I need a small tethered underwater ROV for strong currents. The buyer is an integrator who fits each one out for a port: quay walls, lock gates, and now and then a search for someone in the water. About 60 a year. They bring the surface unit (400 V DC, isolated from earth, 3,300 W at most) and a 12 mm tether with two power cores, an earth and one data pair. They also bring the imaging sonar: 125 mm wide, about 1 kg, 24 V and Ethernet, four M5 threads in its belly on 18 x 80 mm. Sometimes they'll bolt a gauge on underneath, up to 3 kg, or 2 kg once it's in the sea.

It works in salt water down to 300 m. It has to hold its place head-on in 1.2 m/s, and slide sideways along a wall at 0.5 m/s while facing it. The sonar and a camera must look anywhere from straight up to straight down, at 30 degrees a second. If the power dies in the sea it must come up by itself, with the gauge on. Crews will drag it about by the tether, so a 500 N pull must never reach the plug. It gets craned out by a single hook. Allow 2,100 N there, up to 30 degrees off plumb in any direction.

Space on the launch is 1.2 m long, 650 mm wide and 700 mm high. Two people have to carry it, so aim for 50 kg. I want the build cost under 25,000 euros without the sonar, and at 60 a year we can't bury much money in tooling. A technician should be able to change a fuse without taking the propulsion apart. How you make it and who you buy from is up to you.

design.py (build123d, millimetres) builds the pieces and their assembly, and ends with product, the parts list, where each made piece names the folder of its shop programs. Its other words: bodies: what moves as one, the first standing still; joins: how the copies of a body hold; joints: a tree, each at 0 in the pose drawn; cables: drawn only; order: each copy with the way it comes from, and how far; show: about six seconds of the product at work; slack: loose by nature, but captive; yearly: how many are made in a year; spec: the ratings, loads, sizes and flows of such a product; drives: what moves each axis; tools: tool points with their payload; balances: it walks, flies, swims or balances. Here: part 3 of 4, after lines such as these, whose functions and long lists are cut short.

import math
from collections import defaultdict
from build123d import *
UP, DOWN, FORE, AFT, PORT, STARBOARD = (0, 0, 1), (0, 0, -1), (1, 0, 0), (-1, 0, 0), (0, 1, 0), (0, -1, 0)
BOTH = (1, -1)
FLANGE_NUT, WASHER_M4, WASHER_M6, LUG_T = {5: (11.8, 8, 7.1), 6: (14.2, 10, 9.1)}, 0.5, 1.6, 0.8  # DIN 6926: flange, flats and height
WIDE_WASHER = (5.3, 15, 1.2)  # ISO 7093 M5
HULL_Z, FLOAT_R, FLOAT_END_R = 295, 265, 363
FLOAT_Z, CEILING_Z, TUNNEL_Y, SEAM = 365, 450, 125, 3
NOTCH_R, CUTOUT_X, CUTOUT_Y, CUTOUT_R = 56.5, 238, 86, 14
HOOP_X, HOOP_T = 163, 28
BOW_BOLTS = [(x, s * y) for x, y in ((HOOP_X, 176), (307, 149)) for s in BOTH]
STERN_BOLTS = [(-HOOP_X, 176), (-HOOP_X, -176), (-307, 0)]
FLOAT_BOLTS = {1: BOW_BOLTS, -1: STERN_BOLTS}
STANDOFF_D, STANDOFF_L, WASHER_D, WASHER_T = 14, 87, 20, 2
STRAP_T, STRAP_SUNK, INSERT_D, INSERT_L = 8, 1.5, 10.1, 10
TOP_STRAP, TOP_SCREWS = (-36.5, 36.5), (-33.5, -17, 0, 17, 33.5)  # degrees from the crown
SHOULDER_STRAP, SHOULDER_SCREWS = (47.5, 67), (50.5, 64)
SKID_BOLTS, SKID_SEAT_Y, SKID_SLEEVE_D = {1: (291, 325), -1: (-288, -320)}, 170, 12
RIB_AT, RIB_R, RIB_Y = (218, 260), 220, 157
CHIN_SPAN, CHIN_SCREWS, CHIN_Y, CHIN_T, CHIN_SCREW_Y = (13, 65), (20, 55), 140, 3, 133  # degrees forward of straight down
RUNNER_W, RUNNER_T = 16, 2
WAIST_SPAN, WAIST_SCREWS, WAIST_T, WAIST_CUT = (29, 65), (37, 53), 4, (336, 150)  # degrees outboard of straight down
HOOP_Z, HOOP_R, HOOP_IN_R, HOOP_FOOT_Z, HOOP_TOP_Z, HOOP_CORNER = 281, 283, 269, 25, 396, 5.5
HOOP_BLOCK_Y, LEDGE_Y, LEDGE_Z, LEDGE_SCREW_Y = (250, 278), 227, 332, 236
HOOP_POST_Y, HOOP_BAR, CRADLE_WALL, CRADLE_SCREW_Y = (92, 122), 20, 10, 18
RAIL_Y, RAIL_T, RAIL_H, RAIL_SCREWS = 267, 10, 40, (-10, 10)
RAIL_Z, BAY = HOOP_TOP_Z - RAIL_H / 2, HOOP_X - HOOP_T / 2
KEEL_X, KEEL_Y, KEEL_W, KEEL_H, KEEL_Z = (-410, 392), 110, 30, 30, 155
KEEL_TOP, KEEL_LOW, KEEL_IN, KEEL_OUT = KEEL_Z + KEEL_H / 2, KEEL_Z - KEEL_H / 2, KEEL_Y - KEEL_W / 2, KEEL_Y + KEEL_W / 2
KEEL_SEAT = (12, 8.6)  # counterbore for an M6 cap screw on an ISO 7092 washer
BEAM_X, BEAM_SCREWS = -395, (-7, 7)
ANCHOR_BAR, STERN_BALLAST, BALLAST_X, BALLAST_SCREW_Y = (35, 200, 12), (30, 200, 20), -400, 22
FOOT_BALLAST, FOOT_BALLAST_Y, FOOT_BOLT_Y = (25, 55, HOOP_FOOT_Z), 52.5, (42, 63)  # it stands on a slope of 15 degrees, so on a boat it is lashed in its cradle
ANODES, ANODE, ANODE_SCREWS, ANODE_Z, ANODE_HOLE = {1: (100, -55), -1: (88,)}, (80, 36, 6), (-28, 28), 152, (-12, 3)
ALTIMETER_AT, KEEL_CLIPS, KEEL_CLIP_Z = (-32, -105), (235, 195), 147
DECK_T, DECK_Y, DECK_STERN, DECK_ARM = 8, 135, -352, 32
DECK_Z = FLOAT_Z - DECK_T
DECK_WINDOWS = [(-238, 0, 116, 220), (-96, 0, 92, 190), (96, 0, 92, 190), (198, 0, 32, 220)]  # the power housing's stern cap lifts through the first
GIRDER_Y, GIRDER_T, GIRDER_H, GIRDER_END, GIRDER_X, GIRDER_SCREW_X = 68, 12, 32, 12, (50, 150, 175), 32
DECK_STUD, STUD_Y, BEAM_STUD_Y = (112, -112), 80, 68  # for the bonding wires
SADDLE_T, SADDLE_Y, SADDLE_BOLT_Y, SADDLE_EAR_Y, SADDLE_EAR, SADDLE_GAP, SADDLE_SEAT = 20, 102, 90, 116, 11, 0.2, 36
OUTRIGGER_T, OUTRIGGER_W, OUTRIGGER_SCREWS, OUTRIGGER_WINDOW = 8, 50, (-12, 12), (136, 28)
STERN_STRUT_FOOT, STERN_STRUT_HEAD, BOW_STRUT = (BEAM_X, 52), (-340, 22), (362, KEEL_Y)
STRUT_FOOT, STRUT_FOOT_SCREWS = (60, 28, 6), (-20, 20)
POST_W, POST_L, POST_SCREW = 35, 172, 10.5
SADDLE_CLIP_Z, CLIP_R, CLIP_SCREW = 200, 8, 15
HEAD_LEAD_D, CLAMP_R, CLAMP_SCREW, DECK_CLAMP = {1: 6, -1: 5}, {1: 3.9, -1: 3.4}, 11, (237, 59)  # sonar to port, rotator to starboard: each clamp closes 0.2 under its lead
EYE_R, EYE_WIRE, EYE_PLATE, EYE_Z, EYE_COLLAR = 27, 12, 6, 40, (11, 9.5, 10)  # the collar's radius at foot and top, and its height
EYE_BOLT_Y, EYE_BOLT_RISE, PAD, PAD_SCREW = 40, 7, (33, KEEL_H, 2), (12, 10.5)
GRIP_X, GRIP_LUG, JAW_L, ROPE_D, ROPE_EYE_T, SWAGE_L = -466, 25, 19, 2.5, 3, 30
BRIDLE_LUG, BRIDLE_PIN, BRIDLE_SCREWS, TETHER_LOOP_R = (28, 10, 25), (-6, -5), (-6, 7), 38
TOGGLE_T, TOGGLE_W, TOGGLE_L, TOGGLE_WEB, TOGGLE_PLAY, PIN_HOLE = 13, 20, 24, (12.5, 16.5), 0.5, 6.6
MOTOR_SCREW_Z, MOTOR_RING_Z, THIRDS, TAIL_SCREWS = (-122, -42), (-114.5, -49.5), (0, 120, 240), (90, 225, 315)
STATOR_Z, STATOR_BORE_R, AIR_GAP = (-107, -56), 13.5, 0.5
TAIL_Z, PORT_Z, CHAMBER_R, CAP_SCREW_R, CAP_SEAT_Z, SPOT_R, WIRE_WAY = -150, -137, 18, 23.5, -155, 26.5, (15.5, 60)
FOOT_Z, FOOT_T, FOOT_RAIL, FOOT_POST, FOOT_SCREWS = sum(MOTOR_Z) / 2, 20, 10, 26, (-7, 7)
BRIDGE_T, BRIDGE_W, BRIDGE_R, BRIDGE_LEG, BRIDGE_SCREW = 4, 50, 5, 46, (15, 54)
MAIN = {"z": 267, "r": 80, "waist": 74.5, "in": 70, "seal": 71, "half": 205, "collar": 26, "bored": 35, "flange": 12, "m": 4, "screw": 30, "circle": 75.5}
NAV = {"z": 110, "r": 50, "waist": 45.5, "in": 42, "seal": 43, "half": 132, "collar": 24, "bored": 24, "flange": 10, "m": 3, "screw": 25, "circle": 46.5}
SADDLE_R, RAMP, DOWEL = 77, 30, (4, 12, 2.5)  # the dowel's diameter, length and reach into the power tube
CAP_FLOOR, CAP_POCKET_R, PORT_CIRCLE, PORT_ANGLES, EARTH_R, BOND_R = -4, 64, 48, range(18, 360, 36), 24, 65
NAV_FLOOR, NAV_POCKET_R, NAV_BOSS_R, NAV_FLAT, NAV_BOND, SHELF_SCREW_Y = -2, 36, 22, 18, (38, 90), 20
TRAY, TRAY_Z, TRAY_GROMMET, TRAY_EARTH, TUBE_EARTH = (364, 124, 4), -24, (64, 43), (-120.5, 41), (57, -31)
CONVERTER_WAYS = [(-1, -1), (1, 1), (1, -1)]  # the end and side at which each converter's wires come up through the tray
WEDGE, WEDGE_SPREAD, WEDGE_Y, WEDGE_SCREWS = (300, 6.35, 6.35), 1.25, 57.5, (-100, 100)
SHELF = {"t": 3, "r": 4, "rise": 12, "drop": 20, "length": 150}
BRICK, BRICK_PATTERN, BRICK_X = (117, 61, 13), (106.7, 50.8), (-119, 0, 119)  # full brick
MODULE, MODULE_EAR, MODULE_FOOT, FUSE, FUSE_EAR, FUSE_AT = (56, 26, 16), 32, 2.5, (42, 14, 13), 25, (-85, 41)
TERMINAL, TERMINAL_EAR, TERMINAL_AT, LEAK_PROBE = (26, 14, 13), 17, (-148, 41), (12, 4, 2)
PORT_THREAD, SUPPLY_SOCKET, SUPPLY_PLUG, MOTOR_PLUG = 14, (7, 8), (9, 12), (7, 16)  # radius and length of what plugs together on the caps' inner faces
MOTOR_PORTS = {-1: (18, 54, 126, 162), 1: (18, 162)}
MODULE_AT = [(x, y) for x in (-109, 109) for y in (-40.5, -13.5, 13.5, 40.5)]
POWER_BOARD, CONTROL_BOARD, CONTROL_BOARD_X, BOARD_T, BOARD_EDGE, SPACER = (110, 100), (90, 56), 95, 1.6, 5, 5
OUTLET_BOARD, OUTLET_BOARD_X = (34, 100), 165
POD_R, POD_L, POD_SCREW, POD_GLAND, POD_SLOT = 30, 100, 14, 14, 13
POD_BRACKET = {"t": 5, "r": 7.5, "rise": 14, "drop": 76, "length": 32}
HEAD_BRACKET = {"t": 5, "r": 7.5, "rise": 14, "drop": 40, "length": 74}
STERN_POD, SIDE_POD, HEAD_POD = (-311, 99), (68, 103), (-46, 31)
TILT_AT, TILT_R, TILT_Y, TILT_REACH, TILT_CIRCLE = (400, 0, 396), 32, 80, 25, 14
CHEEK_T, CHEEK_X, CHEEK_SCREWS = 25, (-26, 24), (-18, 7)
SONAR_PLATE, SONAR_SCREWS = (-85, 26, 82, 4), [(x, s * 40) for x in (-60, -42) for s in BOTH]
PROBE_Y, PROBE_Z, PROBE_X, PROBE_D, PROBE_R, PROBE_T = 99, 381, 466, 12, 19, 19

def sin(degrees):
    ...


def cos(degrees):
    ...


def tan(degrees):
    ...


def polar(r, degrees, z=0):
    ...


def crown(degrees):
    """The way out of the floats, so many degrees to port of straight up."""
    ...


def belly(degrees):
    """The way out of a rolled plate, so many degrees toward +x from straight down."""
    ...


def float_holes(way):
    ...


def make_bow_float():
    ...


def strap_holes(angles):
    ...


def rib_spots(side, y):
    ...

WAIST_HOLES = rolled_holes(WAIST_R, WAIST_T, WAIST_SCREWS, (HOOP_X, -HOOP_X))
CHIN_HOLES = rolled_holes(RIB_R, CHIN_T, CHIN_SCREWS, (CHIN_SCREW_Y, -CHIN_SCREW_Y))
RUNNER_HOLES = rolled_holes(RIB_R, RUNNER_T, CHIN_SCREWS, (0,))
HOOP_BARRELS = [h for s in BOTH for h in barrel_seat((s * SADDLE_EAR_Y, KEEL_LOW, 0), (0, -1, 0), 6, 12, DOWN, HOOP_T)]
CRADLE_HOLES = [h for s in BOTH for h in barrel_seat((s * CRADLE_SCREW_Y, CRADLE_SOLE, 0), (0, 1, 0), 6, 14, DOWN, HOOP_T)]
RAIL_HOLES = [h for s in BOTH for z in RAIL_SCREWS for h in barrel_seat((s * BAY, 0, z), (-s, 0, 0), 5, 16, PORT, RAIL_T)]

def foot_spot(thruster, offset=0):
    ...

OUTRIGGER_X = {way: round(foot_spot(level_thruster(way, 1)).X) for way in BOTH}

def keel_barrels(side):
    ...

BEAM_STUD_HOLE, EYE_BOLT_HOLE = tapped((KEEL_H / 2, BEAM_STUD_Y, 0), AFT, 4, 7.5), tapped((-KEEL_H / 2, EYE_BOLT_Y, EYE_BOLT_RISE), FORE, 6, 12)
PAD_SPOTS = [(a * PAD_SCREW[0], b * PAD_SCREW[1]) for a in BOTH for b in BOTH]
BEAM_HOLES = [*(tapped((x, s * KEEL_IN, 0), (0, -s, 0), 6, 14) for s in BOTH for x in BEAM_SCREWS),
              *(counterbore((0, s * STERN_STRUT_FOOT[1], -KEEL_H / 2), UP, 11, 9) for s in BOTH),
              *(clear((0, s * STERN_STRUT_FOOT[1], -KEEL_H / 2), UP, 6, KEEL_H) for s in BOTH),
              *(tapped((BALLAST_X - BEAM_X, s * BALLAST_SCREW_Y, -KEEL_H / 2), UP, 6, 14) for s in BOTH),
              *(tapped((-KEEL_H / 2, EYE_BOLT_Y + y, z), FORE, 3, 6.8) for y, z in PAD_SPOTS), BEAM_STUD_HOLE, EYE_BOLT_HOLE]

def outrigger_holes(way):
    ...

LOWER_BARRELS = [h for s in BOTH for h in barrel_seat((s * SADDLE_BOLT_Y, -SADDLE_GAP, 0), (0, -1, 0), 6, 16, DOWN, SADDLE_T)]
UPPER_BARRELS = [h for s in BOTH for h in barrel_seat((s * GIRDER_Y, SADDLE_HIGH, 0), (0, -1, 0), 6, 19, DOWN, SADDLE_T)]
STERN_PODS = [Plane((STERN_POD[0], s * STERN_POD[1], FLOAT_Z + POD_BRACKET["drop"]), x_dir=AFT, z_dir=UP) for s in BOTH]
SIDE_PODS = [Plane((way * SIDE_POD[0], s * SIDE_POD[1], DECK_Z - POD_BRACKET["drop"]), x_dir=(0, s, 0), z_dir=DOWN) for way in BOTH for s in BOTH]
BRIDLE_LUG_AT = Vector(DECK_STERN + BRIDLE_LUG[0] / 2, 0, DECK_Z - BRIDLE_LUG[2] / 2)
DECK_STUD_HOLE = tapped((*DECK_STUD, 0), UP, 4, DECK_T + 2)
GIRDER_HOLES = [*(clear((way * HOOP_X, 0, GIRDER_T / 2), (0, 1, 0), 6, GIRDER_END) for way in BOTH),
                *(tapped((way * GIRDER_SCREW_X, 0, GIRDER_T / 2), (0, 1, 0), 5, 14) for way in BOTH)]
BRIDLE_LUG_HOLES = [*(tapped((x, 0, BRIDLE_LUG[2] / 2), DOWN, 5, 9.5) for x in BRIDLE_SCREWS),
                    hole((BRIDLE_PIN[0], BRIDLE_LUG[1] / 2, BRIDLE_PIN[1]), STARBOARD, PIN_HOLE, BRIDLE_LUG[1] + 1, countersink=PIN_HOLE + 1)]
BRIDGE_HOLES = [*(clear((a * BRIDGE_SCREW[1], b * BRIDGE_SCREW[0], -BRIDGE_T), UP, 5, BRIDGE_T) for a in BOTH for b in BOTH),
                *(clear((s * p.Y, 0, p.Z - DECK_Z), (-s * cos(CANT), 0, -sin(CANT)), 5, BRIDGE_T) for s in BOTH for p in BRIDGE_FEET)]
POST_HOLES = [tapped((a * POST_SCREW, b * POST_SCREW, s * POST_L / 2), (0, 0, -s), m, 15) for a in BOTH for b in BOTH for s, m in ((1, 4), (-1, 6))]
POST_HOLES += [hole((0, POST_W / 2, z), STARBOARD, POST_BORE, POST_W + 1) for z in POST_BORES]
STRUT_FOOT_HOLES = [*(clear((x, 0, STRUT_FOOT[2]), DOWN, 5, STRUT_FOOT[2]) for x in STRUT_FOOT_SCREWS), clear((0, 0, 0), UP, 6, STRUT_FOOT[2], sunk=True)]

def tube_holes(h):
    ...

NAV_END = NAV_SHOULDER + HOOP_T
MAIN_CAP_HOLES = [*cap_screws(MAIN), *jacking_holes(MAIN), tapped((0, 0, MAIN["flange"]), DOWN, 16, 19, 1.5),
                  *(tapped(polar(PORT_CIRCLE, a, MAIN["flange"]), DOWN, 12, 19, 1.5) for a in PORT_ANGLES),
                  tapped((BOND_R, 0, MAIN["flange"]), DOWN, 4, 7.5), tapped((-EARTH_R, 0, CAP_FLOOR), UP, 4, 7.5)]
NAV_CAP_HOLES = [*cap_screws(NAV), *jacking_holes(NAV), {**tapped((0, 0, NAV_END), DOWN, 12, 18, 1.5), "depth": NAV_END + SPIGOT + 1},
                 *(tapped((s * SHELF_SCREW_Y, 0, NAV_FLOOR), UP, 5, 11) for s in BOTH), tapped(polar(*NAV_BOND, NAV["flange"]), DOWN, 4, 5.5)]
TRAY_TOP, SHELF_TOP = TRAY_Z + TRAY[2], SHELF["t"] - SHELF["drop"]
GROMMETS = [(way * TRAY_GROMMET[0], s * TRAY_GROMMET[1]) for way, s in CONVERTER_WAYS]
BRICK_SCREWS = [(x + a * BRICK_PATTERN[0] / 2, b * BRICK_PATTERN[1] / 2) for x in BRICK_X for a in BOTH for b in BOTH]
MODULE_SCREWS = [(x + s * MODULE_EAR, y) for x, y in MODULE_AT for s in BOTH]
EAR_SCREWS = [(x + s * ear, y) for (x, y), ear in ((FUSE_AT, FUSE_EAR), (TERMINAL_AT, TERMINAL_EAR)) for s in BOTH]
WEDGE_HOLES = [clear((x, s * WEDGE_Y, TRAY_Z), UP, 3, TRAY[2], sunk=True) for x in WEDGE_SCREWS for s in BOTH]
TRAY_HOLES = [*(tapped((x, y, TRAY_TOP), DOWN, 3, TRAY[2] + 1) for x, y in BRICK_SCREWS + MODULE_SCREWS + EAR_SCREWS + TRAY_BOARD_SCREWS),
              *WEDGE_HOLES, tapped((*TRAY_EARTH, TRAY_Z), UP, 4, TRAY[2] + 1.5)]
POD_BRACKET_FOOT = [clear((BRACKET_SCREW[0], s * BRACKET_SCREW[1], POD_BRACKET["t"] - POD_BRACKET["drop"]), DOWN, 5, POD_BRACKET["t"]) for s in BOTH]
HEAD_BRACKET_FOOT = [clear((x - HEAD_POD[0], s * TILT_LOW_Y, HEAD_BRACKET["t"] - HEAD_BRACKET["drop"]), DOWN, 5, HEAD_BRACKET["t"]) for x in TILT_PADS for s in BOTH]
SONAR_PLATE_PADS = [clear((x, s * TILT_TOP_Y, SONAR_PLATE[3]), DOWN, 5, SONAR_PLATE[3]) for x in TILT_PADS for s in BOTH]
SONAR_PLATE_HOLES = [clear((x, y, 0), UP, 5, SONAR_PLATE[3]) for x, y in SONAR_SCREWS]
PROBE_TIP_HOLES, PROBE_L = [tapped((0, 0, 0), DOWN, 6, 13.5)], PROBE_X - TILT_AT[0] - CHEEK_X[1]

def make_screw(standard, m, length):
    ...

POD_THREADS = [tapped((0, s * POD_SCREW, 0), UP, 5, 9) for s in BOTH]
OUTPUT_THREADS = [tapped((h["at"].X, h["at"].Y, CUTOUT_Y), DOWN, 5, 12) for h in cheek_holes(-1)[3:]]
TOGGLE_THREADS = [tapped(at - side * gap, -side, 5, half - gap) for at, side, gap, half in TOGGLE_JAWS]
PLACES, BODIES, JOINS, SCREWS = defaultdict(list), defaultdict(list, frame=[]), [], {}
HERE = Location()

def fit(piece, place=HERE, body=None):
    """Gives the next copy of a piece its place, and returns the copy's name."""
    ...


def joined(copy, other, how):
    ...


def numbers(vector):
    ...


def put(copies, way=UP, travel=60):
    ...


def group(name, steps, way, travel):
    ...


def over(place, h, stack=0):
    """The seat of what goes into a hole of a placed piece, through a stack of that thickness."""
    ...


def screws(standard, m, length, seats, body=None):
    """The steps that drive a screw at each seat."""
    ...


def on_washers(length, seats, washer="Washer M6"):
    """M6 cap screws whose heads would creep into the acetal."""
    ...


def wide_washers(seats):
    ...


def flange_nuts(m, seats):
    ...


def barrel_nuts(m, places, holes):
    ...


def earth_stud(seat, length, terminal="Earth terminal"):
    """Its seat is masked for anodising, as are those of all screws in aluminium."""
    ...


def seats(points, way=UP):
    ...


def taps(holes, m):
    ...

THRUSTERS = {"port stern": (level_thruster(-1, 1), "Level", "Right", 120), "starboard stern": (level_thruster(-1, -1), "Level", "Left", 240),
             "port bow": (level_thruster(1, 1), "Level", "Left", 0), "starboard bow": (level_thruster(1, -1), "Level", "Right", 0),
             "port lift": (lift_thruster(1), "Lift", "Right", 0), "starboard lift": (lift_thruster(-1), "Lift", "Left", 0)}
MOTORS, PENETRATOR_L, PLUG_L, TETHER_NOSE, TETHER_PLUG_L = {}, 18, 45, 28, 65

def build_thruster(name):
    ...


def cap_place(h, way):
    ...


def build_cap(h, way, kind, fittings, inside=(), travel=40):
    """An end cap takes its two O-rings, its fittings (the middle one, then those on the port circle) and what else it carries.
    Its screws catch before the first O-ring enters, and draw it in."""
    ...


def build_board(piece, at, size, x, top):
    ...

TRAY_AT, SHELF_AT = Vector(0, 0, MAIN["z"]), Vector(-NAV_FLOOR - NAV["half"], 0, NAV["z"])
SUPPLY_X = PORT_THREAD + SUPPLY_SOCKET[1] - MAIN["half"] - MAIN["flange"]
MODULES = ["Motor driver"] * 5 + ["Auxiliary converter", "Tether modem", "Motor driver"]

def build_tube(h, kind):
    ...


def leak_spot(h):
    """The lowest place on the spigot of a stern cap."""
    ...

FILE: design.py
def leak_probe(h, kind):
    return put(joined(fit("Leak probe", Plane(leak_spot(h), x_dir=PORT, z_dir=FORE)), f"{kind} cap-1", "glue"), FORE, 10)


def build_power_housing():
    at, tube = Pos(TRAY_AT), Plane(TRAY_AT, x_dir=PORT, z_dir=FORE)
    steps = [build_tube(MAIN, "Power"), *(step for h in tube_holes(MAIN)[-2:] for step in earth_stud(over(tube, h), 8))]
    fuse, inlet = (at * Pos(*p, TRAY_Z) * Rot(180, 0, 0) for p in (FUSE_AT, TERMINAL_AT))
    tray = [put(fit("Power tray", at)),
            put([joined(fit("Power grommet", at * Pos(*p, TRAY_Z)), "Power tray-1", "press") for p in GROMMETS]),
            put([fit("Wedge lock", at * Pos(0, s * WEDGE_Y, TRAY_TOP)) for s in BOTH]), *screws("ISO10642", 3, 8, [over(at, h) for h in WEDGE_HOLES]),
            put([*(fit("Bus converter", at * Pos(x, 0, TRAY_Z)) for x in BRICK_X), fit("Input fuse", fuse), fit("Supply terminal", inlet)], DOWN),
            *screws("ISO4762", 3, 16, seats([TRAY_AT + (*p, TRAY_Z - BRICK[2]) for p in BRICK_SCREWS], DOWN)),
            *screws("ISO4762", 3, 6, seats([TRAY_AT + (*p, TRAY_Z - MODULE_FOOT) for p in EAR_SCREWS], DOWN)),
            put([fit(piece, at * Pos(*p, TRAY_TOP)) for piece, p in zip(MODULES, MODULE_AT)]),
            *screws("ISO4762", 3, 6, [at * Pos(*p, TRAY_TOP + MODULE_FOOT) for p in MODULE_SCREWS]),
            *build_board("Power board", at, POWER_BOARD, 0, TRAY_TOP), put(fit("Washer M4", over(at, TRAY_HOLES[-1])), DOWN, 10), *earth_stud(over(at, TRAY_HOLES[-1], WASHER_M4), 6),
            *(step for a in (0, 180) for step in build_board("Outlet board", at * Rot(0, 0, a), OUTLET_BOARD, OUTLET_BOARD_X, TRAY_TOP))]
    steps += group("power tray", tray, FORE, 400)
    for way, middle, gauge in ((-1, "Tether connector", "Thermometer"), (1, "Vent plug", "Depth gauge")):
        fittings = [middle, *(gauge if a == 90 else "Motor connector" if a in MOTOR_PORTS[way] else "Bulkhead connector" for a in PORT_ANGLES)]
        cap = cap_place(MAIN, way)
        more = [put([fit("Motor plug", cap * Pos(polar(PORT_CIRCLE, a, CAP_FLOOR)) * Rot(180, 0, 0)) for a in MOTOR_PORTS[way]], (-way, 0, 0), 30)]
        if way > 0:
            more += earth_stud(over(cap, MAIN_CAP_HOLES[-2]), 8, "Bonding terminal")
        else:
            more += [leak_probe(MAIN, "Power"), put(fit("Supply plug", Plane(TRAY_AT + (SUPPLY_X, 0, 0), z_dir=FORE)), FORE, 30)]
        steps += build_cap(MAIN, way, "Power", fittings, earth_stud(over(cap, MAIN_CAP_HOLES[-1]), 8) + more)
    return steps


def build_control_housing():
    shelf = [leak_probe(NAV, "Control"), put(fit("Control shelf", Pos(SHELF_AT)), FORE, 40),
             *screws("ISO4762", 5, 12, seats([SHELF_AT + (SHELF["t"], s * SHELF_SCREW_Y, 0) for s in BOTH], FORE)),
             put(joined(fit("Control grommet", Plane(SHELF_AT, z_dir=FORE)), "Control shelf-1", "press"), FORE, 15),
             *build_board("Control board", Pos(SHELF_AT), CONTROL_BOARD, CONTROL_BOARD_X, SHELF_TOP)]
    studs = {way: earth_stud(over(cap_place(NAV, way), NAV_CAP_HOLES[-1]), 6, "Bonding terminal") for way in BOTH}
    return [build_tube(NAV, "Control"), *build_cap(NAV, -1, "Control", ["Bulkhead connector"], shelf + studs[-1], 200),
            *build_cap(NAV, 1, "Control", ["Small vent plug"], studs[1])]


def build_clips(planes, length, piece="Cable clip", screw=CLIP_SCREW):
    return [step for p in planes for step in (put(fit(piece, p), p.z_dir, 20), *screws("ISO7380", 5, length, [p.location * Pos(0, screw, 1.5)]))]


def build_anodes(s):
    """They are bolted through a keel, with the lug of a bonding wire under each nut."""
    bolts = [x + dx for x in ANODES[s] for dx in ANODE_SCREWS]
    lugs = seats([(x, s * KEEL_IN, ANODE_Z) for x in bolts], (0, -s, 0))
    return [put([fit("Anode", Plane((x, s * KEEL_OUT, ANODE_Z), x_dir=(-s, 0, 0), z_dir=(0, s, 0))) for x in ANODES[s]], (0, s, 0), 40),
            *screws("ISO10642", 5, 45, seats([(x, s * (KEEL_OUT + ANODE[2]), ANODE_Z) for x in bolts], (0, s, 0))),
            put([fit("Bonding lug", p) for p in lugs], (0, -s, 0), 12), *flange_nuts(5, [p * Pos(0, 0, LUG_T) for p in lugs])]

def build_chassis():
    hoops = [Plane((way * HOOP_X, 0, 0), x_dir=PORT, z_dir=FORE) for way in (-1, 1)]
    waists = [Pos(0, 0, HOOP_Z) * Rot(0, 0, s * 90) for s in BOTH]
    rails = [Pos(0, s * RAIL_Y, RAIL_Z) for s in BOTH]
    beam, corners = Pos(BEAM_X, 0, KEEL_Z), [(way, s) for way in BOTH for s in BOTH]
    cradles = [p * Pos(0, NAV["z"], 0) for p in hoops]
    saddles, keels = [p * Pos(0, MAIN["z"], 0) for p in hoops], {s: Pos(0, s * KEEL_Y, KEEL_Z) for s in BOTH}
    control = build_control_housing()
    for p, end, way in zip(cradles, ("stern", "bow"), (AFT, FORE)):
        control += group(end + " cradle", [put(fit("Control cradle", p)), *barrel_nuts(6, [p], CRADLE_HOLES)], way, 80)
    steps = [{"put": [fit("Hoop frame", hoops[0])]},
             put([fit("Waist plate", p) for p in waists], FORE), put(fit("Hoop frame", hoops[1]), FORE), put([fit("Side rail", p) for p in rails]),
             *barrel_nuts(6, hoops, HOOP_BARRELS), *barrel_nuts(5, rails, RAIL_HOLES),
             *wide_washers([over(p, h, HOOP_T) for p in rails for h in RAIL_HOLES[::2]]),
             *screws("ISO4762", 5, 50, [over(p, h, HOOP_T + WIDE_WASHER[2]) for p in rails for h in RAIL_HOLES[::2]]),
             *screws("ISO10642", 5, 30, [over(p, h, HOOP_R - HOOP_IN_R) for p in waists for h in WAIST_HOLES])]
    for seat in (over(p, h, -WAIST_T - 0.1) * Rot(180, 0, 0) for p in waists for h in WAIST_HOLES):
        steps += [*wide_washers([seat]), put(fit("Nut M5", seat * Pos(0, 0, WIDE_WASHER[2])), Plane(seat).z_dir, 12)]
    feet = [(way * HOOP_X, s * y) for way, s in corners for y in FOOT_BOLT_Y]
    steps += [*group("control housing", control, AFT, 400),
              *screws("ISO10642", 6, 40, seats([(way * HOOP_X, s * CRADLE_SCREW_Y, HOOP_FOOT_Z) for way, s in corners], DOWN)),
              put([fit("Foot ballast", Plane((way * HOOP_X, s * FOOT_BALLAST_Y, HOOP_FOOT_Z / 2), x_dir=(s, 0, 0))) for way, s in corners], DOWN),
              *screws("ISO4762", 6, 50, seats([(*p, 7) for p in feet], DOWN)), *flange_nuts(6, seats([(*p, HOOP_FOOT_Z + HOOP_BAR) for p in feet])),
              *group("port keel", [put(fit("Port keel", keels[1])), *barrel_nuts(6, [keels[1]], keel_barrels(1)), *build_anodes(1)], UP, 300),
              *group("starboard keel", [put(fit("Starboard keel", keels[-1])), *barrel_nuts(6, [keels[-1]], keel_barrels(-1)), *build_anodes(-1),
                                        put(fit("Altimeter", Plane((*ALTIMETER_AT, KEEL_LOW), z_dir=DOWN)), DOWN),
                                        *build_clips([Plane((x, -KEEL_IN, KEEL_CLIP_Z), x_dir=AFT, z_dir=PORT) for x in KEEL_CLIPS], 12)], UP, 320),
              put([fit("Lower saddle", p) for p in saddles], UP, 260), *barrel_nuts(6, saddles, LOWER_BARRELS),
              put(fit("Housing dowel", Pos(HOOP_X, 0, MAIN["z"] - SADDLE_R + DOWEL[2] - DOWEL[1])), UP, 15),
              *on_washers(60, seats([(way * HOOP_X, s * SADDLE_EAR_Y, KEEL_TOP + SADDLE_EAR) for way, s in corners]), "Frame washer"),
              *build_clips([Plane((way * HOOP_X, s * SADDLE_Y, SADDLE_CLIP_Z), x_dir=(-s, 0, 0), z_dir=(0, s, 0)) for way, s in corners], 12),
              put(fit("Stern beam", beam), AFT), *on_washers(35, [over(beam, h, KEEL_W - KEEL_SEAT[1]) for h in BEAM_HOLES[:4]]),
              *earth_stud(over(beam, BEAM_STUD_HOLE), 8, "Bonding terminal")]
    for way, end in ((-1, "stern"), (1, "bow")):
        plate = Pos(OUTRIGGER_X[way], 0, KEEL_TOP)
        pair = [put(fit(f"{end.title()} outrigger", plate))]
        for name in (f"port {end}", f"starboard {end}"):
            pair += [*group(name + " thruster", build_thruster(name), UP, 40),
                     *screws("ISO4762", 5, 20, seats([foot_spot(THRUSTERS[name][0], z) - (0, 0, OUTRIGGER_T) for z in FOOT_SCREWS], DOWN))]
        steps += [*group(end + " thrusters", pair, (way, 0, 0), 330),
                  *on_washers(40, [over(plate, h, KEEL_H) for h in taps(outrigger_holes(way), 6)], "Frame washer"),
                  *earth_stud(over(plate, outrigger_holes(way)[-1]), 8, "Bonding terminal")]
    steps += [*group("power housing", build_power_housing(), UP, 250),
              put([fit("Upper saddle", p) for p in saddles], UP, 150), *barrel_nuts(6, saddles, UPPER_BARRELS),
              *on_washers(60, seats([(way * HOOP_X, s * SADDLE_BOLT_Y, MAIN["z"] + SADDLE_SEAT) for way, s in corners]), "Frame washer")]
    (x0, y0), (x1, y1) = STERN_STRUT_FOOT, STERN_STRUT_HEAD
    ballast_z = KEEL_LOW - ANCHOR_BAR[2] - STERN_BALLAST[2]
    steps += [put([fit("Stern strut", Plane((x0, s * y0, KEEL_TOP), x_dir=(x1 - x0, s * (y1 - y0), 0))) for s in BOTH]),
              *screws("ISO4762", 6, 30, seats([(x0, s * y0, KEEL_LOW + 9) for s in BOTH], DOWN)),
              put(fit("Anchor bar", Pos(BALLAST_X, 0, KEEL_LOW - ANCHOR_BAR[2] / 2)), DOWN),
              put(fit("Stern ballast", Pos(BALLAST_X, 0, ballast_z + STERN_BALLAST[2] / 2)), DOWN),
              *screws("ISO4762", 6, 35, seats([(BALLAST_X, s * BALLAST_SCREW_Y, ballast_z + 7) for s in BOTH], DOWN))]
    for s, side in ((1, "port"), (-1, "starboard")):
        at = Pos(BOW_STRUT[0], s * BOW_STRUT[1], KEEL_TOP)
        strut = [put(fit("Strut foot", at)), put(fit("Bow strut", at * Pos(0, 0, STRUT_FOOT[2]))), *screws("ISO10642", 6, 16, [over(at, STRUT_FOOT_HOLES[2])])]
        steps += [*group(side + " bow strut", strut, FORE, 80), *screws("ISO7380", 5, 45, [over(at, h) for h in STRUT_FOOT_HOLES[:2]]),
                  *flange_nuts(5, seats([(BOW_STRUT[0] + x, s * KEEL_Y, KEEL_LOW) for x in STRUT_FOOT_SCREWS], DOWN))]
    return steps


def build_pod(kind, bracket, body=None):
    at = bracket.location * Plane((POD_BRACKET["t"], 0, 0), x_dir=DOWN, z_dir=FORE).location
    return [put([fit(kind, at, body), fit("Camera dome" if kind == "Camera" else "Lamp window", at * Pos(0, 0, POD_L), body)], bracket.x_dir),
            *screws("ISO7380", 5, 12, [over(at, h, POD_BRACKET["t"]) for h in POD_THREADS], body)]


HEAD_BRACKET_AT = Plane(Vector(TILT_AT) + (HEAD_POD[0], 0, -TILT_R - HEAD_BRACKET["drop"]), x_dir=FORE, z_dir=DOWN)


def build_head():
    at = Pos(TILT_AT)
    plate, across = at * Pos(0, 0, TILT_R), at * Plane.XZ.location
    sonar = plate * Pos(0, 0, SONAR_PLATE[3])
    cheeks = {s: across * Pos(0, 0, -s * (CUTOUT_Y + CHEEK_T / 2)) for s in BOTH}
    names = {1: fit("Pivot cheek", cheeks[1]), -1: fit("Drive cheek", cheeks[-1])}
    top = [put(fit("Sonar plate", plate, "head")), put([fit("Sonar", sonar, "head"), fit("Sonar bumper", sonar, "head")]),
           *screws("ISO7380", 5, 12, [over(plate, h) for h in SONAR_PLATE_HOLES], "head")]
    bush = joined(fit("Pivot bush", at * Plane((0, CUTOUT_Y, 0), z_dir=PORT).location), names[1], "press")
    steps = [put([fit("Tilt actuator case", at, "head"), fit("Tilt actuator output", across)]), *group("sonar", top, UP, 40),
             *screws("ISO7380", 5, 12, [over(plate, h) for h in SONAR_PLATE_PADS], "head"),
             put(fit("Head bracket", HEAD_BRACKET_AT, "head"), DOWN), *screws("ISO7380", 5, 12, [over(HEAD_BRACKET_AT, h) for h in HEAD_BRACKET_FOOT], "head")]
    for kind, s in (("Camera", 1), ("Lamp", -1)):
        steps += build_pod(kind, Plane(Pos(0, s * HEAD_POD[1], 0) * HEAD_BRACKET_AT.location), "head")
    steps += [put(names[-1], STARBOARD), *screws("ISO4762", 5, 35, [over(across, h, CHEEK_T) for h in OUTPUT_THREADS]),
              *group("pivot", [put(names[1]), put(bush, STARBOARD, 30)], PORT, 40)]
    for s in BOTH:
        root = Plane((PROBE_X - PROBE_L, s * PROBE_Y, PROBE_Z), z_dir=FORE).location
        steps += [put(fit("Stud M6x20", root * Pos(0, 0, 11.5)), FORE, 20), put(fit("Probe stalk", root), FORE, 20),
                  put(fit("Stud M6x20", root * Pos(0, 0, PROBE_L + 12)), FORE, 20),
                  put(fit("Probe tip", Plane((PROBE_X, s * PROBE_Y, PROBE_Z), x_dir=PORT, z_dir=AFT)), FORE, 20)]
    return steps


CLAMPS = {1: "Sonar lead clamp", -1: "Rotator lead clamp"}


def build_deck():
    post, bridge = Pos(0, 0, FLOAT_Z + POST_L / 2), Pos(0, 0, DECK_Z) * Rot(0, 0, 90)
    girders, lug = [Pos(0, s * GIRDER_Y + GIRDER_T / 2, FLOAT_Z) * Rot(90, 0, 0) for s in BOTH], Pos(BRIDLE_LUG_AT)
    steps = [put(fit("Deck", Pos(0, 0, DECK_Z))), put(fit("Lifting post", post)), *screws("ISO10642", 6, 20, [over(post, h, DECK_T) for h in taps(POST_HOLES, 6)]),
             *earth_stud(over(Pos(0, 0, DECK_Z), DECK_STUD_HOLE), 8, "Bonding terminal"),
             put(fit("Thruster bridge", bridge), DOWN), *screws("ISO7380", 5, 12, [over(bridge, h) for h in BRIDGE_HOLES[:4]]),
             *(step for s in BOTH for step in build_clips([Plane((DECK_CLAMP[0], s * DECK_CLAMP[1], FLOAT_Z), x_dir=PORT)], 8, CLAMPS[s], CLAMP_SCREW)),
             put([fit("Girder", p) for p in girders]), *screws("ISO7380", 5, 20, [over(p, h, DECK_T) for p in girders for h in taps(GIRDER_HOLES, 5)]),
             put(fit("Bridle lug", lug), DOWN), *screws("ISO10642", 5, 16, [over(lug, h, DECK_T) for h in taps(BRIDLE_LUG_HOLES, 5)]),
             put(fit("Toggle", TOGGLE_AT, "toggle"), TOGGLE_AT.z_dir, 30), put(fit("Lug pin", over(TOGGLE_AT, TOGGLE_THREADS[0]), "toggle"), PORT, 25),
             put(fit("Rope eye", ROPE_EYES[0], ROPE_BODIES[0]), ROPE_EYES[0].z_dir, 30), put(fit("Eye pin", over(TOGGLE_AT, TOGGLE_THREADS[1]), "toggle"), TOGGLE_AT.x_dir, 18)]
    for bracket, kind in zip(STERN_PODS + SIDE_PODS, ("Lamp", "Camera", "Camera", "Lamp", "Lamp", "Camera")):
        steps += [put(fit("Pod bracket", bracket), bracket.z_dir), *screws("ISO7380", 5, 12, [over(bracket, h) for h in POD_BRACKET_FOOT]), *build_pod(kind, bracket)]
    for name in ("port lift", "starboard lift"):
        plane = THRUSTERS[name][0]
        steps += [*group(name + " thruster", build_thruster(name), -plane.x_dir, 200),
                  *screws("ISO4762", 5, 16, seats([foot_spot(plane, z) + plane.x_dir * BRIDGE_T for z in FOOT_SCREWS], plane.x_dir))]
    bolts = BOW_BOLTS + STERN_BOLTS
    steps += [put([fit("Float standoff", Pos(*p, FLOAT_Z)) for p in bolts]), *screws("ISO7380", 8, 20, seats([(*p, DECK_Z) for p in bolts], DOWN)),
              *group("head", build_head(), FORE, 200),
              *screws("ISO4762", 5, 16, seats([(TILT_AT[0] + x, s * PROBE_Y, DECK_Z) for x in CHEEK_SCREWS for s in BOTH], DOWN))]
    return [*group("deck", steps, UP, 200),
            *screws("ISO4762", 6, 45, seats([(way * HOOP_X, s * GIRDER_Y, FLOAT_Z + GIRDER_END) for way in BOTH for s in BOTH])),
            *screws("ISO10642", 5, 45, seats([(way * HOOP_X, s * LEDGE_SCREW_Y, FLOAT_Z) for way in BOTH for s in BOTH])),
            *({"put": [fit("Flange nut M5", p) for p in seats([(way * HOOP_X, s * LEDGE_SCREW_Y, LEDGE_Z) for s in BOTH], DOWN)], "path": [[0, 0, -13], [-way * 80, 0, 0]]} for way in BOTH),
            *screws("ISO4762", 6, 16, seats([(x, s * y, FLOAT_Z) for x, y in (STERN_STRUT_HEAD, BOW_STRUT) for s in BOTH]))]


def build_skin():
    steps, rib = [], Pos(RIB_AT[0], 0, RIB_AT[1])
    for way, end in ((1, "bow"), (-1, "stern")):
        for s, side in ((1, "Port"), (-1, "Starboard")):
            name = fit(f"{side} {end} skid")
            sleeves = seats([(x, s * KEEL_OUT, KEEL_Z) for x in SKID_BOLTS[way]], (0, s, 0))
            parts = [put(name), put([joined(fit("Skid sleeve", p), name, "glue") for p in sleeves], (0, -s, 0), 40)]
            if way > 0:
                parts += [put(joined(fit("Insert", Plane(at, z_dir=out)), name, "glue"), out, 15) for y in (CHIN_SCREW_Y, RIB_Y - RUNNER_W / 2) for at, out in rib_spots(s, y)]
            steps += group(f"{side} {end} skid", parts, (0, s, 0), 180)
            spots = seats([(x, s * SKID_SEAT_Y, KEEL_Z) for x in SKID_BOLTS[way]], (0, s, 0))
            steps += [put([fit("Frame washer", p) for p in spots], (0, s, 0), 90), *screws("ISO4762", 6, 70, [p * Pos(0, 0, WASHER_M6) for p in spots])]
    runners = [rib * Pos(0, s * (RIB_Y - RUNNER_W / 2), 0) for s in BOTH]
    steps += [put([fit("Chin plate", rib), *(fit("Runner", p) for p in runners)], belly(45), 40),
              *screws("ISO7380", 5, 10, [*(over(rib, h) for h in CHIN_HOLES), *(over(p, h) for p in runners for h in RUNNER_HOLES)])]
    for way, end in ((1, "Bow"), (-1, "Stern")):
        name = fit(f"{end} float")
        parts = [put(name), *(put(joined(fit("Insert", over(HERE, h, -0.1)), name, "glue"), -h["along"], 15) for h in float_holes(way) if h["d"] == INSERT_D),
                 put([joined(fit("Float sleeve", Pos(*p, FLOAT_Z)), name, "glue") for p in FLOAT_BOLTS[way]], DOWN, 90)]
        for piece, angles, s in (("Top strap", TOP_SCREWS, 1), ("Shoulder strap", SHOULDER_SCREWS, 1), ("Shoulder strap", SHOULDER_SCREWS, -1)):
            at = Plane((way * HOOP_X, 0, HULL_Z), x_dir=(0, s, 0), z_dir=(-s, 0, 0))
            parts += [put(fit(piece, at), crown(s * sum(angles) / len(angles)), 30),
                      *screws("ISO10642", 5, 16, [over(at, h, -STRAP_SUNK) for h in strap_holes(angles)])]
        steps += group(f"{end} float", parts, UP, 260)
    tops = [Pos(*p, FLOAT_Z + STANDOFF_L) for p in BOW_BOLTS + STERN_BOLTS]
    return steps + [put([fit("Float washer", p) for p in tops], UP, 110), *screws("ISO4762", 8, 16, [p * Pos(0, 0, WASHER_T) for p in tops]),
                    put(fit("Lifting eye", Pos(0, 0, FLOAT_Z + POST_L))),
                    *screws("ISO4762", 4, 16, [over(Pos(0, 0, FLOAT_Z + POST_L / 2), h, EYE_PLATE) for h in taps(POST_HOLES, 4)])]


EYE_BOLT_AT = EYE_BOLT_HOLE["at"] + (BEAM_X - PAD[2], 0, KEEL_Z)
GRIP_AT = Pos(GRIP_X, 0, MAIN["z"]) * Rot(-50, 0, 0)
LOW_SWIVEL, HIGH_SWIVEL = Pos(EYE_BOLT_AT + (-22.5, 0, 0)) * Rot(0, 15, 0), GRIP_AT * Pos(0, 0, GRIP_LUG)


def toward_grip(pin):
    """What hangs on a pin that lies along y, swung toward the grip."""
    return Plane(pin, x_dir=Vector(PORT).cross(HIGH_SWIVEL.position - pin), z_dir=(GRIP_X - pin.X, 0, HIGH_SWIVEL.position.Z - pin.Z))


TOGGLE_AT = toward_grip(BRIDLE_LUG_AT + (BRIDLE_PIN[0], 0, BRIDLE_PIN[1]))
UPPER_ROPE = HIGH_SWIVEL.position - TOGGLE_AT.offset(TOGGLE_L).origin
ROPE_EYES = [Plane(TOGGLE_AT.offset(TOGGLE_L).origin, x_dir=TOGGLE_AT.x_dir.cross(UPPER_ROPE), z_dir=UPPER_ROPE), toward_grip(LOW_SWIVEL.position - (0, 4.8, 0))]
ROPE_BODIES = ("upper rope eye", "lower rope eye")
ROPE_ENDS = [Plane(HIGH_SWIVEL.position, z_dir=eye.offset(SWAGE_L).origin - HIGH_SWIVEL.position) for eye in ROPE_EYES]


def build_bridle():
    """The grip is clamped on the tether. Two wire ropes tie it to the toggle on the deck's lug and to the swivel on the eye bolt, and a slack turn of tether lies between it and the plug."""
    pad = Plane((BEAM_X - KEEL_H / 2, EYE_BOLT_Y, KEEL_Z), x_dir=STARBOARD, z_dir=AFT).location
    return [put(fit("Eye plate", pad), AFT, 10), *screws("ISO7380", 3, 8, [pad * Pos(*p, PAD[2]) for p in PAD_SPOTS]),
            put(fit("Eye bolt", Plane(EYE_BOLT_AT, x_dir=UP, z_dir=AFT)), AFT, 14), put(fit("Swivel", LOW_SWIVEL, "swivel"), AFT),
            put(fit("Rope eye", ROPE_EYES[1], ROPE_BODIES[1]), ROPE_EYES[1].z_dir, 30),
            put(fit("Swivel pin", LOW_SWIVEL * Pos(0, 13.5, 0) * Rot(-90, 0, 0), "swivel"), PORT, 35),
            put(fit("Tether plug", cap_place(MAIN, -1) * Pos(0, 0, MAIN["flange"])), AFT, 220), put(fit("Tether grip", GRIP_AT), AFT)]


# Through plastic, M6 is tightened to 1.5 N m and M5 to 1 (0.5 into the bushes of the foam), and the ducts' M3 to 0.3. On HDPE and ASA that leaves
#   7 MPa under the wide washers, and 13 at most under flange nuts and heads; on acetal 20, on filled nylon 30. The tail caps seat metal on metal.
ORDER = [*build_chassis(), *build_deck(), *build_skin(), *build_bridle()]

# ---------------------------------------------------------------- cables
# Rails: 400 V DC, 9 A, from the surface unit down the tether. That unit isolates this rail from earth; its latching stop button, and its insulation monitor
#   at 100 kohm (4 mA), drop its contactor. On board the rail passes a plug and a 12 A fuse, on 1.5 mm2; the earth core goes to studs on tube, tray and both caps.
#   48 V, 75 A, from three bus converters to the power board. Each limits at 27 A, and has a wire of 6 mm2 a pole, which also bears the 54 A of the other two.
#   The board has XT60 sockets (30 A) and plug-in fuses: 25 A for each motor driver, 7.5 A for the auxiliary converter, 2 A for the modem; their feeds are 2.5 mm2 a pole (32 A).
#   24 V, 8 A, isolated, from the auxiliary converter on 1.5 mm2 to two outlet boards, where each device has a socket and a quick 2 A fuse of its own.
#   5 V is made on the control board, whose capacitor carries it while such a fuse clears.
# Motors: each has its own driver, set to 21 A, and three cores of 2.5 mm2 by way of a plug, a bulkhead connector and its penetrator. At full thrust the six take 60 A, which the control board lowers by 1.4 A for each ohm of tether.
#   They have no brake or encoder. The rotator has driver and encoder inside, on 24 V and RS-485.
# Network: the sonar and the four cameras have six cores each, the supply and two pairs. A patch lead takes each socket's pairs to a port of the modem's switch.
#   The tether's data pair runs from the supply plug straight to the modem.
# Bus: one RS-485 pair, with the 24 V return as its third core, runs from the control board (master, bias and terminator) over the stern outlet board, the drivers
#   and the modem to the bow outlet board (terminator). Lamps, gauges, altimeter and rotator are stubs from the outlet boards, on leads that carry both poles of their supply.
#   The ports of drivers and modem are isolated from the 48 V return. The thrusters stop a second after the control board loses the link, or a driver the bus.
#   Each housing has a leak probe with its own input on the control board; that of the power housing goes by a fifth core of the lead between them, which is wired pin to pin.
# Service: the motor and supply plugs sit on the caps' inner faces and come out with them; all other plugs stand 30 inside the tube's mouths. The loops in the leads
#   let the bow cap stand 90 off. The stern cap, with its outer plugs pulled and the stern float off, is drawn 33 and lifted 150 through the deck's window.
# The anodes sit on plastic, so bonding wires join them, in one earthed net, to studs on both housings, the deck, both outriggers and the stern beam. The boards' LEDs serve on the bench, with a cap off.

BEND = 3  # least radius of a cable, in diameters
WIRE_D = {1.5: 2.5, 2.5: 3.2, 6: 4.5}  # ETFE wire for 600 V, by its mm2
MOTOR_LEAD_D, SUPPLY_LEAD_D, DEVICE_LEAD_D, DATA_LEAD_D = 8, 6, 3.5, 3  # 3 x 2.5 mm2; 3 x 1.5 mm2; three pairs; two pairs
XT60_PITCH, XT30_PITCH = 7.2, 5
CONTROL_TAP, CONTROL_LEAK_TAP = -38, (28, -14)
BUS_OUTLETS, OUTLET_EDGE = 5, -13.2  # the other three outlets are for the network
OUTLET_TAPS = {"in": (OUTLET_EDGE, -10), "bus": (OUTLET_EDGE, -32), "patch": [(OUTLET_EDGE, y) for y in (13, 24.2, 35.4)], "out": [(9, (k - 3.5) * 10.2) for k in range(8)]}
BOARD_TAPS = {"in": [(way * 17, s * 40.5) for way, s in CONVERTER_WAYS], "out": [(way * 48, y) for way in (-1, 1) for y in (-33, -11, 11, 33)]}


def lead(d, points, moving=(), finish="black rubber", body="head"):
    """A cable through points on the frame, then through points on a moving body."""
    spots = [Vector(p) for p in (*points, *moving)]
    ways = [(b - a).normalized() for a, b in zip(spots, spots[1:])]
    return {"d": d, "finish": finish, "through": [["frame" if k < len(points) else body, numbers(p), numbers((a + b).normalized())]
                                                  for k, (p, a, b) in enumerate(zip(spots, ways[:1] + ways, ways + ways[-1:]))]}


def laid(d, corners, finish="black rubber"):
    """A cable on the frame in straight runs, bent round each corner at its least radius."""
    spots = [Vector(p) for p in corners]
    ways = [(b - a).normalized() for a, b in zip(spots, spots[1:])]
    path = [(spots[0], ways[0])]
    for p, a, b in zip(spots[1:], ways, ways[1:]):
        half = a.get_angle(b) / 2
        reach = BEND * d * tan(half)
        path += [(p - a * reach, a), (p + (b - a) * reach / (2 + 2 * cos(half)), (a + b).normalized()), (p + b * reach, b)]
    path.append((spots[-1], ways[-1]))
    return {"d": d, "finish": finish, "through": [["frame", numbers(p), numbers(way)] for k, (p, way) in enumerate(path) if k == 0 or (p - path[k - 1][0]).length > 0.05]}


def side_of(s, points):
    return [(x, s * y, z) for x, y, z in points]


def port_at(x, angle, s=1):
    return x, s * PORT_CIRCLE * cos(angle), MAIN["z"] + PORT_CIRCLE * sin(angle)


def plug(way, angle, s=1):
    return [port_at(way * (MAIN["half"] + MAIN["flange"] + PLUG_L + k), angle, s) for k in (0, 5)]


def motor_lead(way, angle, s, corners, name):
    """From a plug round the corners, and in line with the penetrator to the motor."""
    ends = in_tail(name, [(SPOT_R + PENETRATOR_L + k, 0, PORT_Z) for k in (BEND * MOTOR_LEAD_D + 6, 0)])
    return laid(MOTOR_LEAD_D, [plug(way, angle, s)[0], *side_of(s, corners), *ends])


def in_tail(name, points):
    plane, *_, clocking = THRUSTERS[name]
    return [Plane(plane.location * Rot(0, 0, clocking)).from_local_coords(p) for p in points]


def wire(d, colour, *corners):
    """In the power housing, about its middle."""
    return laid(d, [TRAY_AT + p for p in corners], colour + " plastic")


def arch(start, level, end, *between):
    """Corners that rise or drop from the start to a level, and pass the (x, y) points between on the way to the end."""
    return [start, *((x, y, level) for x, y, *_ in (start, *between, end)), end]


PADS_Z, MODULE_TOP, BRICK_SOLE = TRAY_TOP + SPACER + BOARD_T, TRAY_TOP + MODULE[2], TRAY_Z - BRICK[2]
CAP_X, GAP_X = MAIN["half"] + CAP_FLOOR, 190  # a cap's inner face, and the gap before it in which the leads go down
POLES, PHASES = ((1, "red"), (-1, "black")), ("red", "yellow", "blue")
# The port of each outlet. Bow: two lamps, rotator, altimeter, depth gauge; sonar, two cameras. Stern: two lamps, control housing, thermometer, the leak probe; a spare, two cameras
OUTLET_PORTS = {1: (198, 234, 126, 270, 90, 54, 306, 342), -1: (342, 306, 270, 90, None, None, 234, 198)}


def outlet(way, tap, beside=0):
    return way * (OUTLET_BOARD_X + tap[0]), way * (tap[1] + beside), PADS_Z


def bonding_wires():
    def lug(s, anode, screw, way):
        x = ANODES[s][anode] + ANODE_SCREWS[screw]
        return side_of(s, [(x + way * 5, KEEL_IN - 1.3, ANODE_Z), (x + way * 14, KEEL_IN - 3, ANODE_Z)])

    def outrigger_stud(way):
        return [(OUTRIGGER_X[way] - way * x, STUD_Y, KEEL_TOP - z) for x, z in ((50, 8), (16, 2), (4.5, 1.3))]

    def control_stud(way):
        return [(way * (NAV["half"] + NAV["flange"] + 1.5), -way * y, NAV["z"] + NAV_BOND[0] + z) for y, z in ((30, 22), (8, 20), (0, 10), (0, 4.5))]

    cap = MAIN["half"] + MAIN["flange"] + 1.3
    runs = ([*lug(1, 0, 1, 1), *outrigger_stud(1)], [*lug(1, 1, 0, -1), *outrigger_stud(-1)], [*lug(1, 0, 0, -1), *lug(1, 1, 1, 1)[::-1]],
            [*lug(1, 0, 0, 1), (128, 76, 156), (185, 68, 160), (216, 65, 192), (cap, BOND_R, 240), (cap, BOND_R, MAIN["z"] - 4.5)],
            [*lug(-1, 0, 1, 1), (142, -76, 156), *control_stud(1)], [*lug(1, 1, 1, -1), (-83, 74, 156), (-130, 62, 158), *control_stud(-1)],
            [*lug(-1, 0, 0, 1), (90, -88, 170), (100, -100, 212), (108, -118, 260), (DECK_STUD[0], -128, 335), (DECK_STUD[0], -126, 351), (DECK_STUD[0], DECK_STUD[1] - 4.5, DECK_Z - 1.3)])
    beam, outrigger = BEAM_X + KEEL_H / 2 + 1.3, OUTRIGGER_X[-1]
    to_beam = [(outrigger - 4.5, STUD_Y, KEEL_TOP - 1.3), (outrigger - 15, STUD_Y, KEEL_TOP - 1.3), (outrigger - 45, KEEL_IN - 2, KEEL_Z), (beam, KEEL_IN - 2, KEEL_Z), (beam, BEAM_STUD_Y + 4.5, KEEL_Z)]
    return [*(lead(2.5, run) for run in runs), laid(2.5, to_beam)]

def outside_leads():
    z, stern, r = MAIN["z"], -MAIN["half"] - MAIN["flange"] - TETHER_PLUG_L, TETHER_LOOP_R
    turn = [(stern - 4 - r * sin(a), y, z + r - r * cos(a)) for a, y in zip(range(45, 361, 45), (0, 0, 0, -2, -6, -11, -18, -19))]
    leads = [lead(12, [(stern, 0, z), (stern - 4, 0, z), *turn, (-315, -17, z), (-420, 0, z), (GRIP_X, 0, z), (-880, 0, z)], finish="#f2d21a rubber"),
             *(lead(ROPE_D, [end.offset(SWAGE_L).origin], [eye.offset(SWAGE_L).origin], "stainless steel", body) for end, eye, body in zip(ROPE_ENDS, ROPE_EYES, ROPE_BODIES)),
             lead(6, [*plug(-1, 270), (-296, 0, 196), (-296, 0, 140), (-255, 0, NAV["z"]), (-NAV["half"] - NAV_END - PLUG_L, 0, NAV["z"])]),
             lead(5, [*plug(1, 270), (305, 0, 205), (314, -16, 165), (276, -66, 148),
                      *((x + k, CLIP_R - KEEL_IN, KEEL_CLIP_Z) for x in KEEL_CLIPS for k in (8, -8)), (150, -84, 138), (60, -88, 128),
                      *((ALTIMETER_AT[0] + x, ALTIMETER_AT[1], 126) for x in (45, 28))]), *bonding_wires()]
    for s, side in ((1, "port"), (-1, "starboard")):
        clip, low, high = SADDLE_Y + CLIP_R, SADDLE_CLIP_Z - 2.7, SADDLE_CLIP_Z + 4.2
        # each bow motor's lead keeps to its own side and enters from below, clear of the sonar's plug and lead as the head looks up
        leads += [motor_lead(-1, 54, s, [port_at(-292, 54), (-284, 74, 338)], side + " stern"),
                  motor_lead(1, 18, s, [port_at(288, 18), (300, 64, 200)], side + " bow"),
                  motor_lead(-1, 18, s, [port_at(-287, 18), (-287, 72, low), (-235, clip, low), (0, clip, low)], side + " lift")]
        for way in BOTH:
            x, y, z = SIDE_POD[0], SIDE_POD[1] + POD_BRACKET["t"] - POD_GLAND, DECK_Z - POD_BRACKET["drop"]
            run = [port_at(276, 306), (281, 62, high), (195, clip, high), (142, clip, high), (x + 32, 96, 222), (x, y - 15, 240), (x, y - 15, z), (x, y, z)]
            leads.append(laid(5, [plug(way, 306, s)[0], *((way * x, s * y, z) for x, y, z in run)]))
        stub = Vector(STERN_POD[0] + POD_GLAND - POD_BRACKET["t"], s * STERN_POD[1], FLOAT_Z + POD_BRACKET["drop"])
        # a stern pod's lead rises inside the bends of the two motor leads, and is too short to reach the propeller
        leads.append(laid(5, [plug(-1, 342, s)[0], *side_of(s, [port_at(-279, 342), (-275, 60, 276), (-273, 60, 335)]), stub + (30, 0, 0), stub]))
        rear = HEAD_BRACKET_AT.origin + (HEAD_BRACKET["t"] - POD_GLAND, s * HEAD_POD[1], 0)
        leads.append(lead(5, [*plug(1, 342, s), *side_of(s, [(300, 42, 228), (332, 38, 184), (376, 35, 192)])], [*side_of(s, [(374, 32, 244), (326, 36, 286)]), rear - (18, 0, 8), rear - (3, 0, 0), rear]))
    sonar = Vector(TILT_AT) + (-122, 0, TILT_R + SONAR_PLATE[3] + 18)
    rotator = Vector(TILT_AT) + (-TILT_R, -50, 0)
    return leads + [head_lead(1, [(128, 35, 373), (128, 0, 432), (228, 0, 438)], [sonar - (16, 0, 1), sonar]),
                    head_lead(-1, [(196, -35, 372), (196, -50, 422), (245, -50, 420)], [(305, -50, 398), rotator - (20, 0, 0), rotator])]


def head_lead(s, loop, moving):
    """Under the deck, up through its front window and inboard through a clamp. The loop beyond that follows the whole tilt, and is too short to reach a bow propeller."""
    x, window, z = DECK_CLAMP[0], DECK_WINDOWS[-1][0] - 2, FLOAT_Z + CLAMP_R[s]
    run = side_of(s, [port_at(284, 54), (284, 58, 338), (window, 83, 331), (window, 83, z), (x, 83, z), (x, 35, z)])
    cable = laid(HEAD_LEAD_D[s], [plug(1, 54, s)[0], *run, *loop])
    cable["through"] += [["head", numbers(p), FORE] for p in moving]
    return cable


def supply_wires():
    """400 V and earth go in a loop under the converters to their terminal; then the live core by way of the fuse, and both from converter to converter."""
    (fuse_x, fuse_y), (x, y), low, d, plug_x = FUSE_AT, TERMINAL_AT, TRAY_Z - 9, WIRE_D[1.5], SUPPLY_X + SUPPLY_PLUG[1] / 2
    stud_x, tube_x = CAP_X - 1.5, MAIN["half"] - MAIN["bored"] + 1.5
    to_tube = [(stud_x, EARTH_R + 4.5, 0), (197, 55, 0), (120, 55, 0), (120, 59, 16), (187, 59, 16), (187, 59, -14), (187, 48, -33), (tube_x, TUBE_EARTH[0] - 4.5, TUBE_EARTH[1] - 1)]
    return [wire(SUPPLY_LEAD_D, "orange", (plug_x, 0, -SUPPLY_PLUG[0]), (plug_x, -8, -47), (-82, -38, -44), (-82, 3, -55), (x - 6, 3, -55), (x - 6, y, -55), (x - 6, y, BRICK_SOLE)),
            wire(d, "orange", (x + TERMINAL[0] / 2, y, low - 1), (fuse_x - FUSE[0] / 2, fuse_y, low - 1)),
            wire(d, "orange", *arch((x + 3, y, BRICK_SOLE), BRICK_SOLE - 8, (x + 3, y - 20, BRICK_SOLE))),
            wire(d, "orange", *arch((fuse_x + 12, fuse_y, BRICK_SOLE), BRICK_SOLE - 8, (fuse_x + 12, fuse_y - 20, BRICK_SOLE))),
            *(wire(d, "orange", *arch((a + 45, 2 * s, BRICK_SOLE), BRICK_SOLE - 8, (b - 45, 2 * s, BRICK_SOLE))) for a, b in zip(BRICK_X, BRICK_X[1:]) for s in BOTH),
            wire(d, "green", (-stud_x, SUPPLY_SOCKET[0], 0), (-stud_x, EARTH_R - 4.5, 0)),
            wire(d, "green", *arch((x + 9, y, BRICK_SOLE), BRICK_SOLE - 8, (TRAY_EARTH[0], y - 5, TRAY_Z - WASHER_M4 - 1))),
            *(wire(d, "green", *((way * x, -way * y, z) for x, y, z in to_tube)) for way in BOTH)]


def power_wires():
    """Each pole and each phase has a wire of its own."""
    wires, step = [], WIRE_D[6] / 2 + 0.05
    for pole, colour in POLES:
        for brick, (x, y), (tap, tap_y) in zip(BRICK_X, GROMMETS, BOARD_TAPS["in"]):
            s, pin = math.copysign(1, y), brick + math.copysign(46, x - brick)
            under = arch((pin, s * (12 - pole * step), BRICK_SOLE), BRICK_SOLE - 16 - pole * step, (x, y + s * pole * step, TRAY_Z))
            wires.append(wire(WIRE_D[6], colour, *under[:-1], *arch(under[-1], 24.5, (tap, tap_y + s * pole * XT60_PITCH / 2, PADS_Z))[1:]))
        for (x, _), (tap, tap_y) in zip(MODULE_AT, BOARD_TAPS["out"]):
            y = tap_y + pole * XT60_PITCH / 2
            wires.append(wire(WIRE_D[2.5], colour, *arch((tap, y, PADS_Z), 20, (math.copysign(84, x), y, MODULE_TOP))))
        fore, aft = (outlet(way, OUTLET_TAPS["in"], pole * XT30_PITCH / 2) for way in BOTH)
        lane = -3.6 - 1.3 * pole
        wires += [wire(WIRE_D[1.5], colour, *arch((130, fore[1], MODULE_TOP), 15, fore)),
                  wire(WIRE_D[1.5], colour, *arch((98, lane, MODULE_TOP), 15, aft, (-100, lane)))]
    for (x, y), piece in zip(MODULE_AT, MODULES):
        if piece == "Motor driver":
            way, s = math.copysign(1, x), math.copysign(1, y)
            port = polar(PORT_CIRCLE, 18 if abs(y) > MODULE[1] else 54)
            run = [(90, y, MODULE_TOP), (90, y, 29), (22, y, 29), (22, y, 49), (136, y, 49), (170, s * port.X, port.Y), (CAP_X - MOTOR_PLUG[1], s * port.X, port.Y)]
            wires += [wire(WIRE_D[2.5], colour, *((way * a, b + 3.5 * k, c) for a, b, c in run)) for k, colour in enumerate(PHASES, -1)]
    return wires


def device_lead(way, tap, angle):
    """From an outlet in a loop along the tube, and back to a port of the cap."""
    start, port = outlet(way, tap), polar(PORT_CIRCLE, angle)
    y, end = start[1], MAIN["half"] + MAIN["flange"] - PORT_THREAD
    down = [(GAP_X, y - math.copysign(4, y), 2)] if port.Y < 0 else []
    run = [(abs(start[0]), y, 22), (95, y, 22), (95, y, 43), (130, y, 43), *down, (GAP_X, port.X, port.Y), (end, port.X, port.Y)]
    return wire(DEVICE_LEAD_D, "grey", start, *((way * a, b, c) for a, b, c in run))


def signal_wires():
    wires = [device_lead(way, tap, angle) for way in BOTH for tap, angle in zip(OUTLET_TAPS["out"], OUTLET_PORTS[way]) if angle]
    # five patch leads and the tether's pair go to the modem
    for k, tap in enumerate(OUTLET_TAPS["patch"]):
        wires.append(wire(DATA_LEAD_D, "white", *arch(outlet(1, tap), 7, (131, 5 + 8.5 * k, MODULE_TOP))))
        if OUTLET_PORTS[-1][BUS_OUTLETS + k]:
            lane = 17 + 3.3 * k
            wires.append(wire(DATA_LEAD_D, "white", *arch(outlet(-1, tap), 18, (94 + 5 * k, 44 - lane, MODULE_TOP), (-110, -lane), (-30, -lane), (30, 44 - lane))))
    wires.append(wire(2.5, "white", (SUPPLY_X + SUPPLY_PLUG[1], 0, 4), (-70, 1, 4), (-70, 1, 22), (-150, 0, 22), (-150, 0, 38), (88, 0, 38), (90, 3, MODULE_TOP)))
    # the bus runs from the stern outlet board through each driver and the modem to the bow outlet board
    chain = [MODULE_AT[k] for k in (3, 2, 1, 0, 7, 6, 4)]
    starts = [outlet(-1, OUTLET_TAPS["bus"]), *((x + math.copysign(8, x), y - 4, MODULE_TOP) for x, y in chain)]
    ends = [*((x + math.copysign(8, x), y + 4, MODULE_TOP) for x, y in chain), outlet(1, OUTLET_TAPS["bus"])]
    for a, b in zip(starts, ends):
        wires.append(wire(DATA_LEAD_D, "violet", *(arch(a, 6, b) if a[0] * b[0] > 0 else arch(a, 22, b, (-95, -51), (0, -51), (0, 51), (95, 51)))))
    # the two leak probes, and the control board's lead
    wet, tap = leak_spot(MAIN) + (LEAK_PROBE[2], 0, 0) - TRAY_AT, outlet(-1, OUTLET_TAPS["out"][BUS_OUTLETS - 1])
    wires.append(wire(2, "grey", wet, wet + (30, 0, 0), (-151, -16, -60), (-188, -16, -56), (-186, -13, 10), (*tap[:2], 10), tap))
    wet, tap = leak_spot(NAV) + (LEAK_PROBE[2], 0, 0), SHELF_AT + (CONTROL_BOARD_X, 0, SHELF_TOP + SPACER + BOARD_T) + CONTROL_LEAK_TAP
    wires.append(lead(2, [wet, wet + (15, 0, 1), *(tap + p for p in ((18, 6, -21), (37, 2, -6), (28, 0, 18), (8, 0, 21), (0, 0, 10))), tap], finish="grey plastic"))
    board_in = SHELF_AT + (CONTROL_BOARD_X + CONTROL_TAP, 0, SHELF_TOP + SPACER + BOARD_T)
    return wires + [laid(DEVICE_LEAD_D, [(PORT_THREAD - NAV["half"] - NAV_END, 0, NAV["z"]), SHELF_AT + (12, 0, 0), board_in + (0, 0, 24), board_in], "grey plastic")]


def phase_wires():
    """The tails of each winding, in the oil."""
    return [lead(1.8, in_tail(name, [(CHAMBER_R + 0.5, 2 * sin(a), PORT_Z), (13, 1 + 2 * sin(a), PORT_Z), polar(1.1, a) + (8, 8, PORT_Z + 1),
                                     *(polar(*WIRE_WAY, z) + polar(1.1, a) for z in (-130, -124, STATOR_Z[0]))]), finish=colour + " plastic")
            for name in THRUSTERS for a, colour in zip(THIRDS, PHASES)]


CABLES = outside_leads() + supply_wires() + power_wires() + signal_wires() + phase_wires()


def copies(piece, shape):
    return [place * shape for place in PLACES[piece]]


def screw_copies(piece):
    return copies(piece, make_screw(*SCREWS[piece]))


if __name__ == "__main__":
    assembly = Compound(children=[
        *copies("Bow float", make_bow_float()),  # Bow float
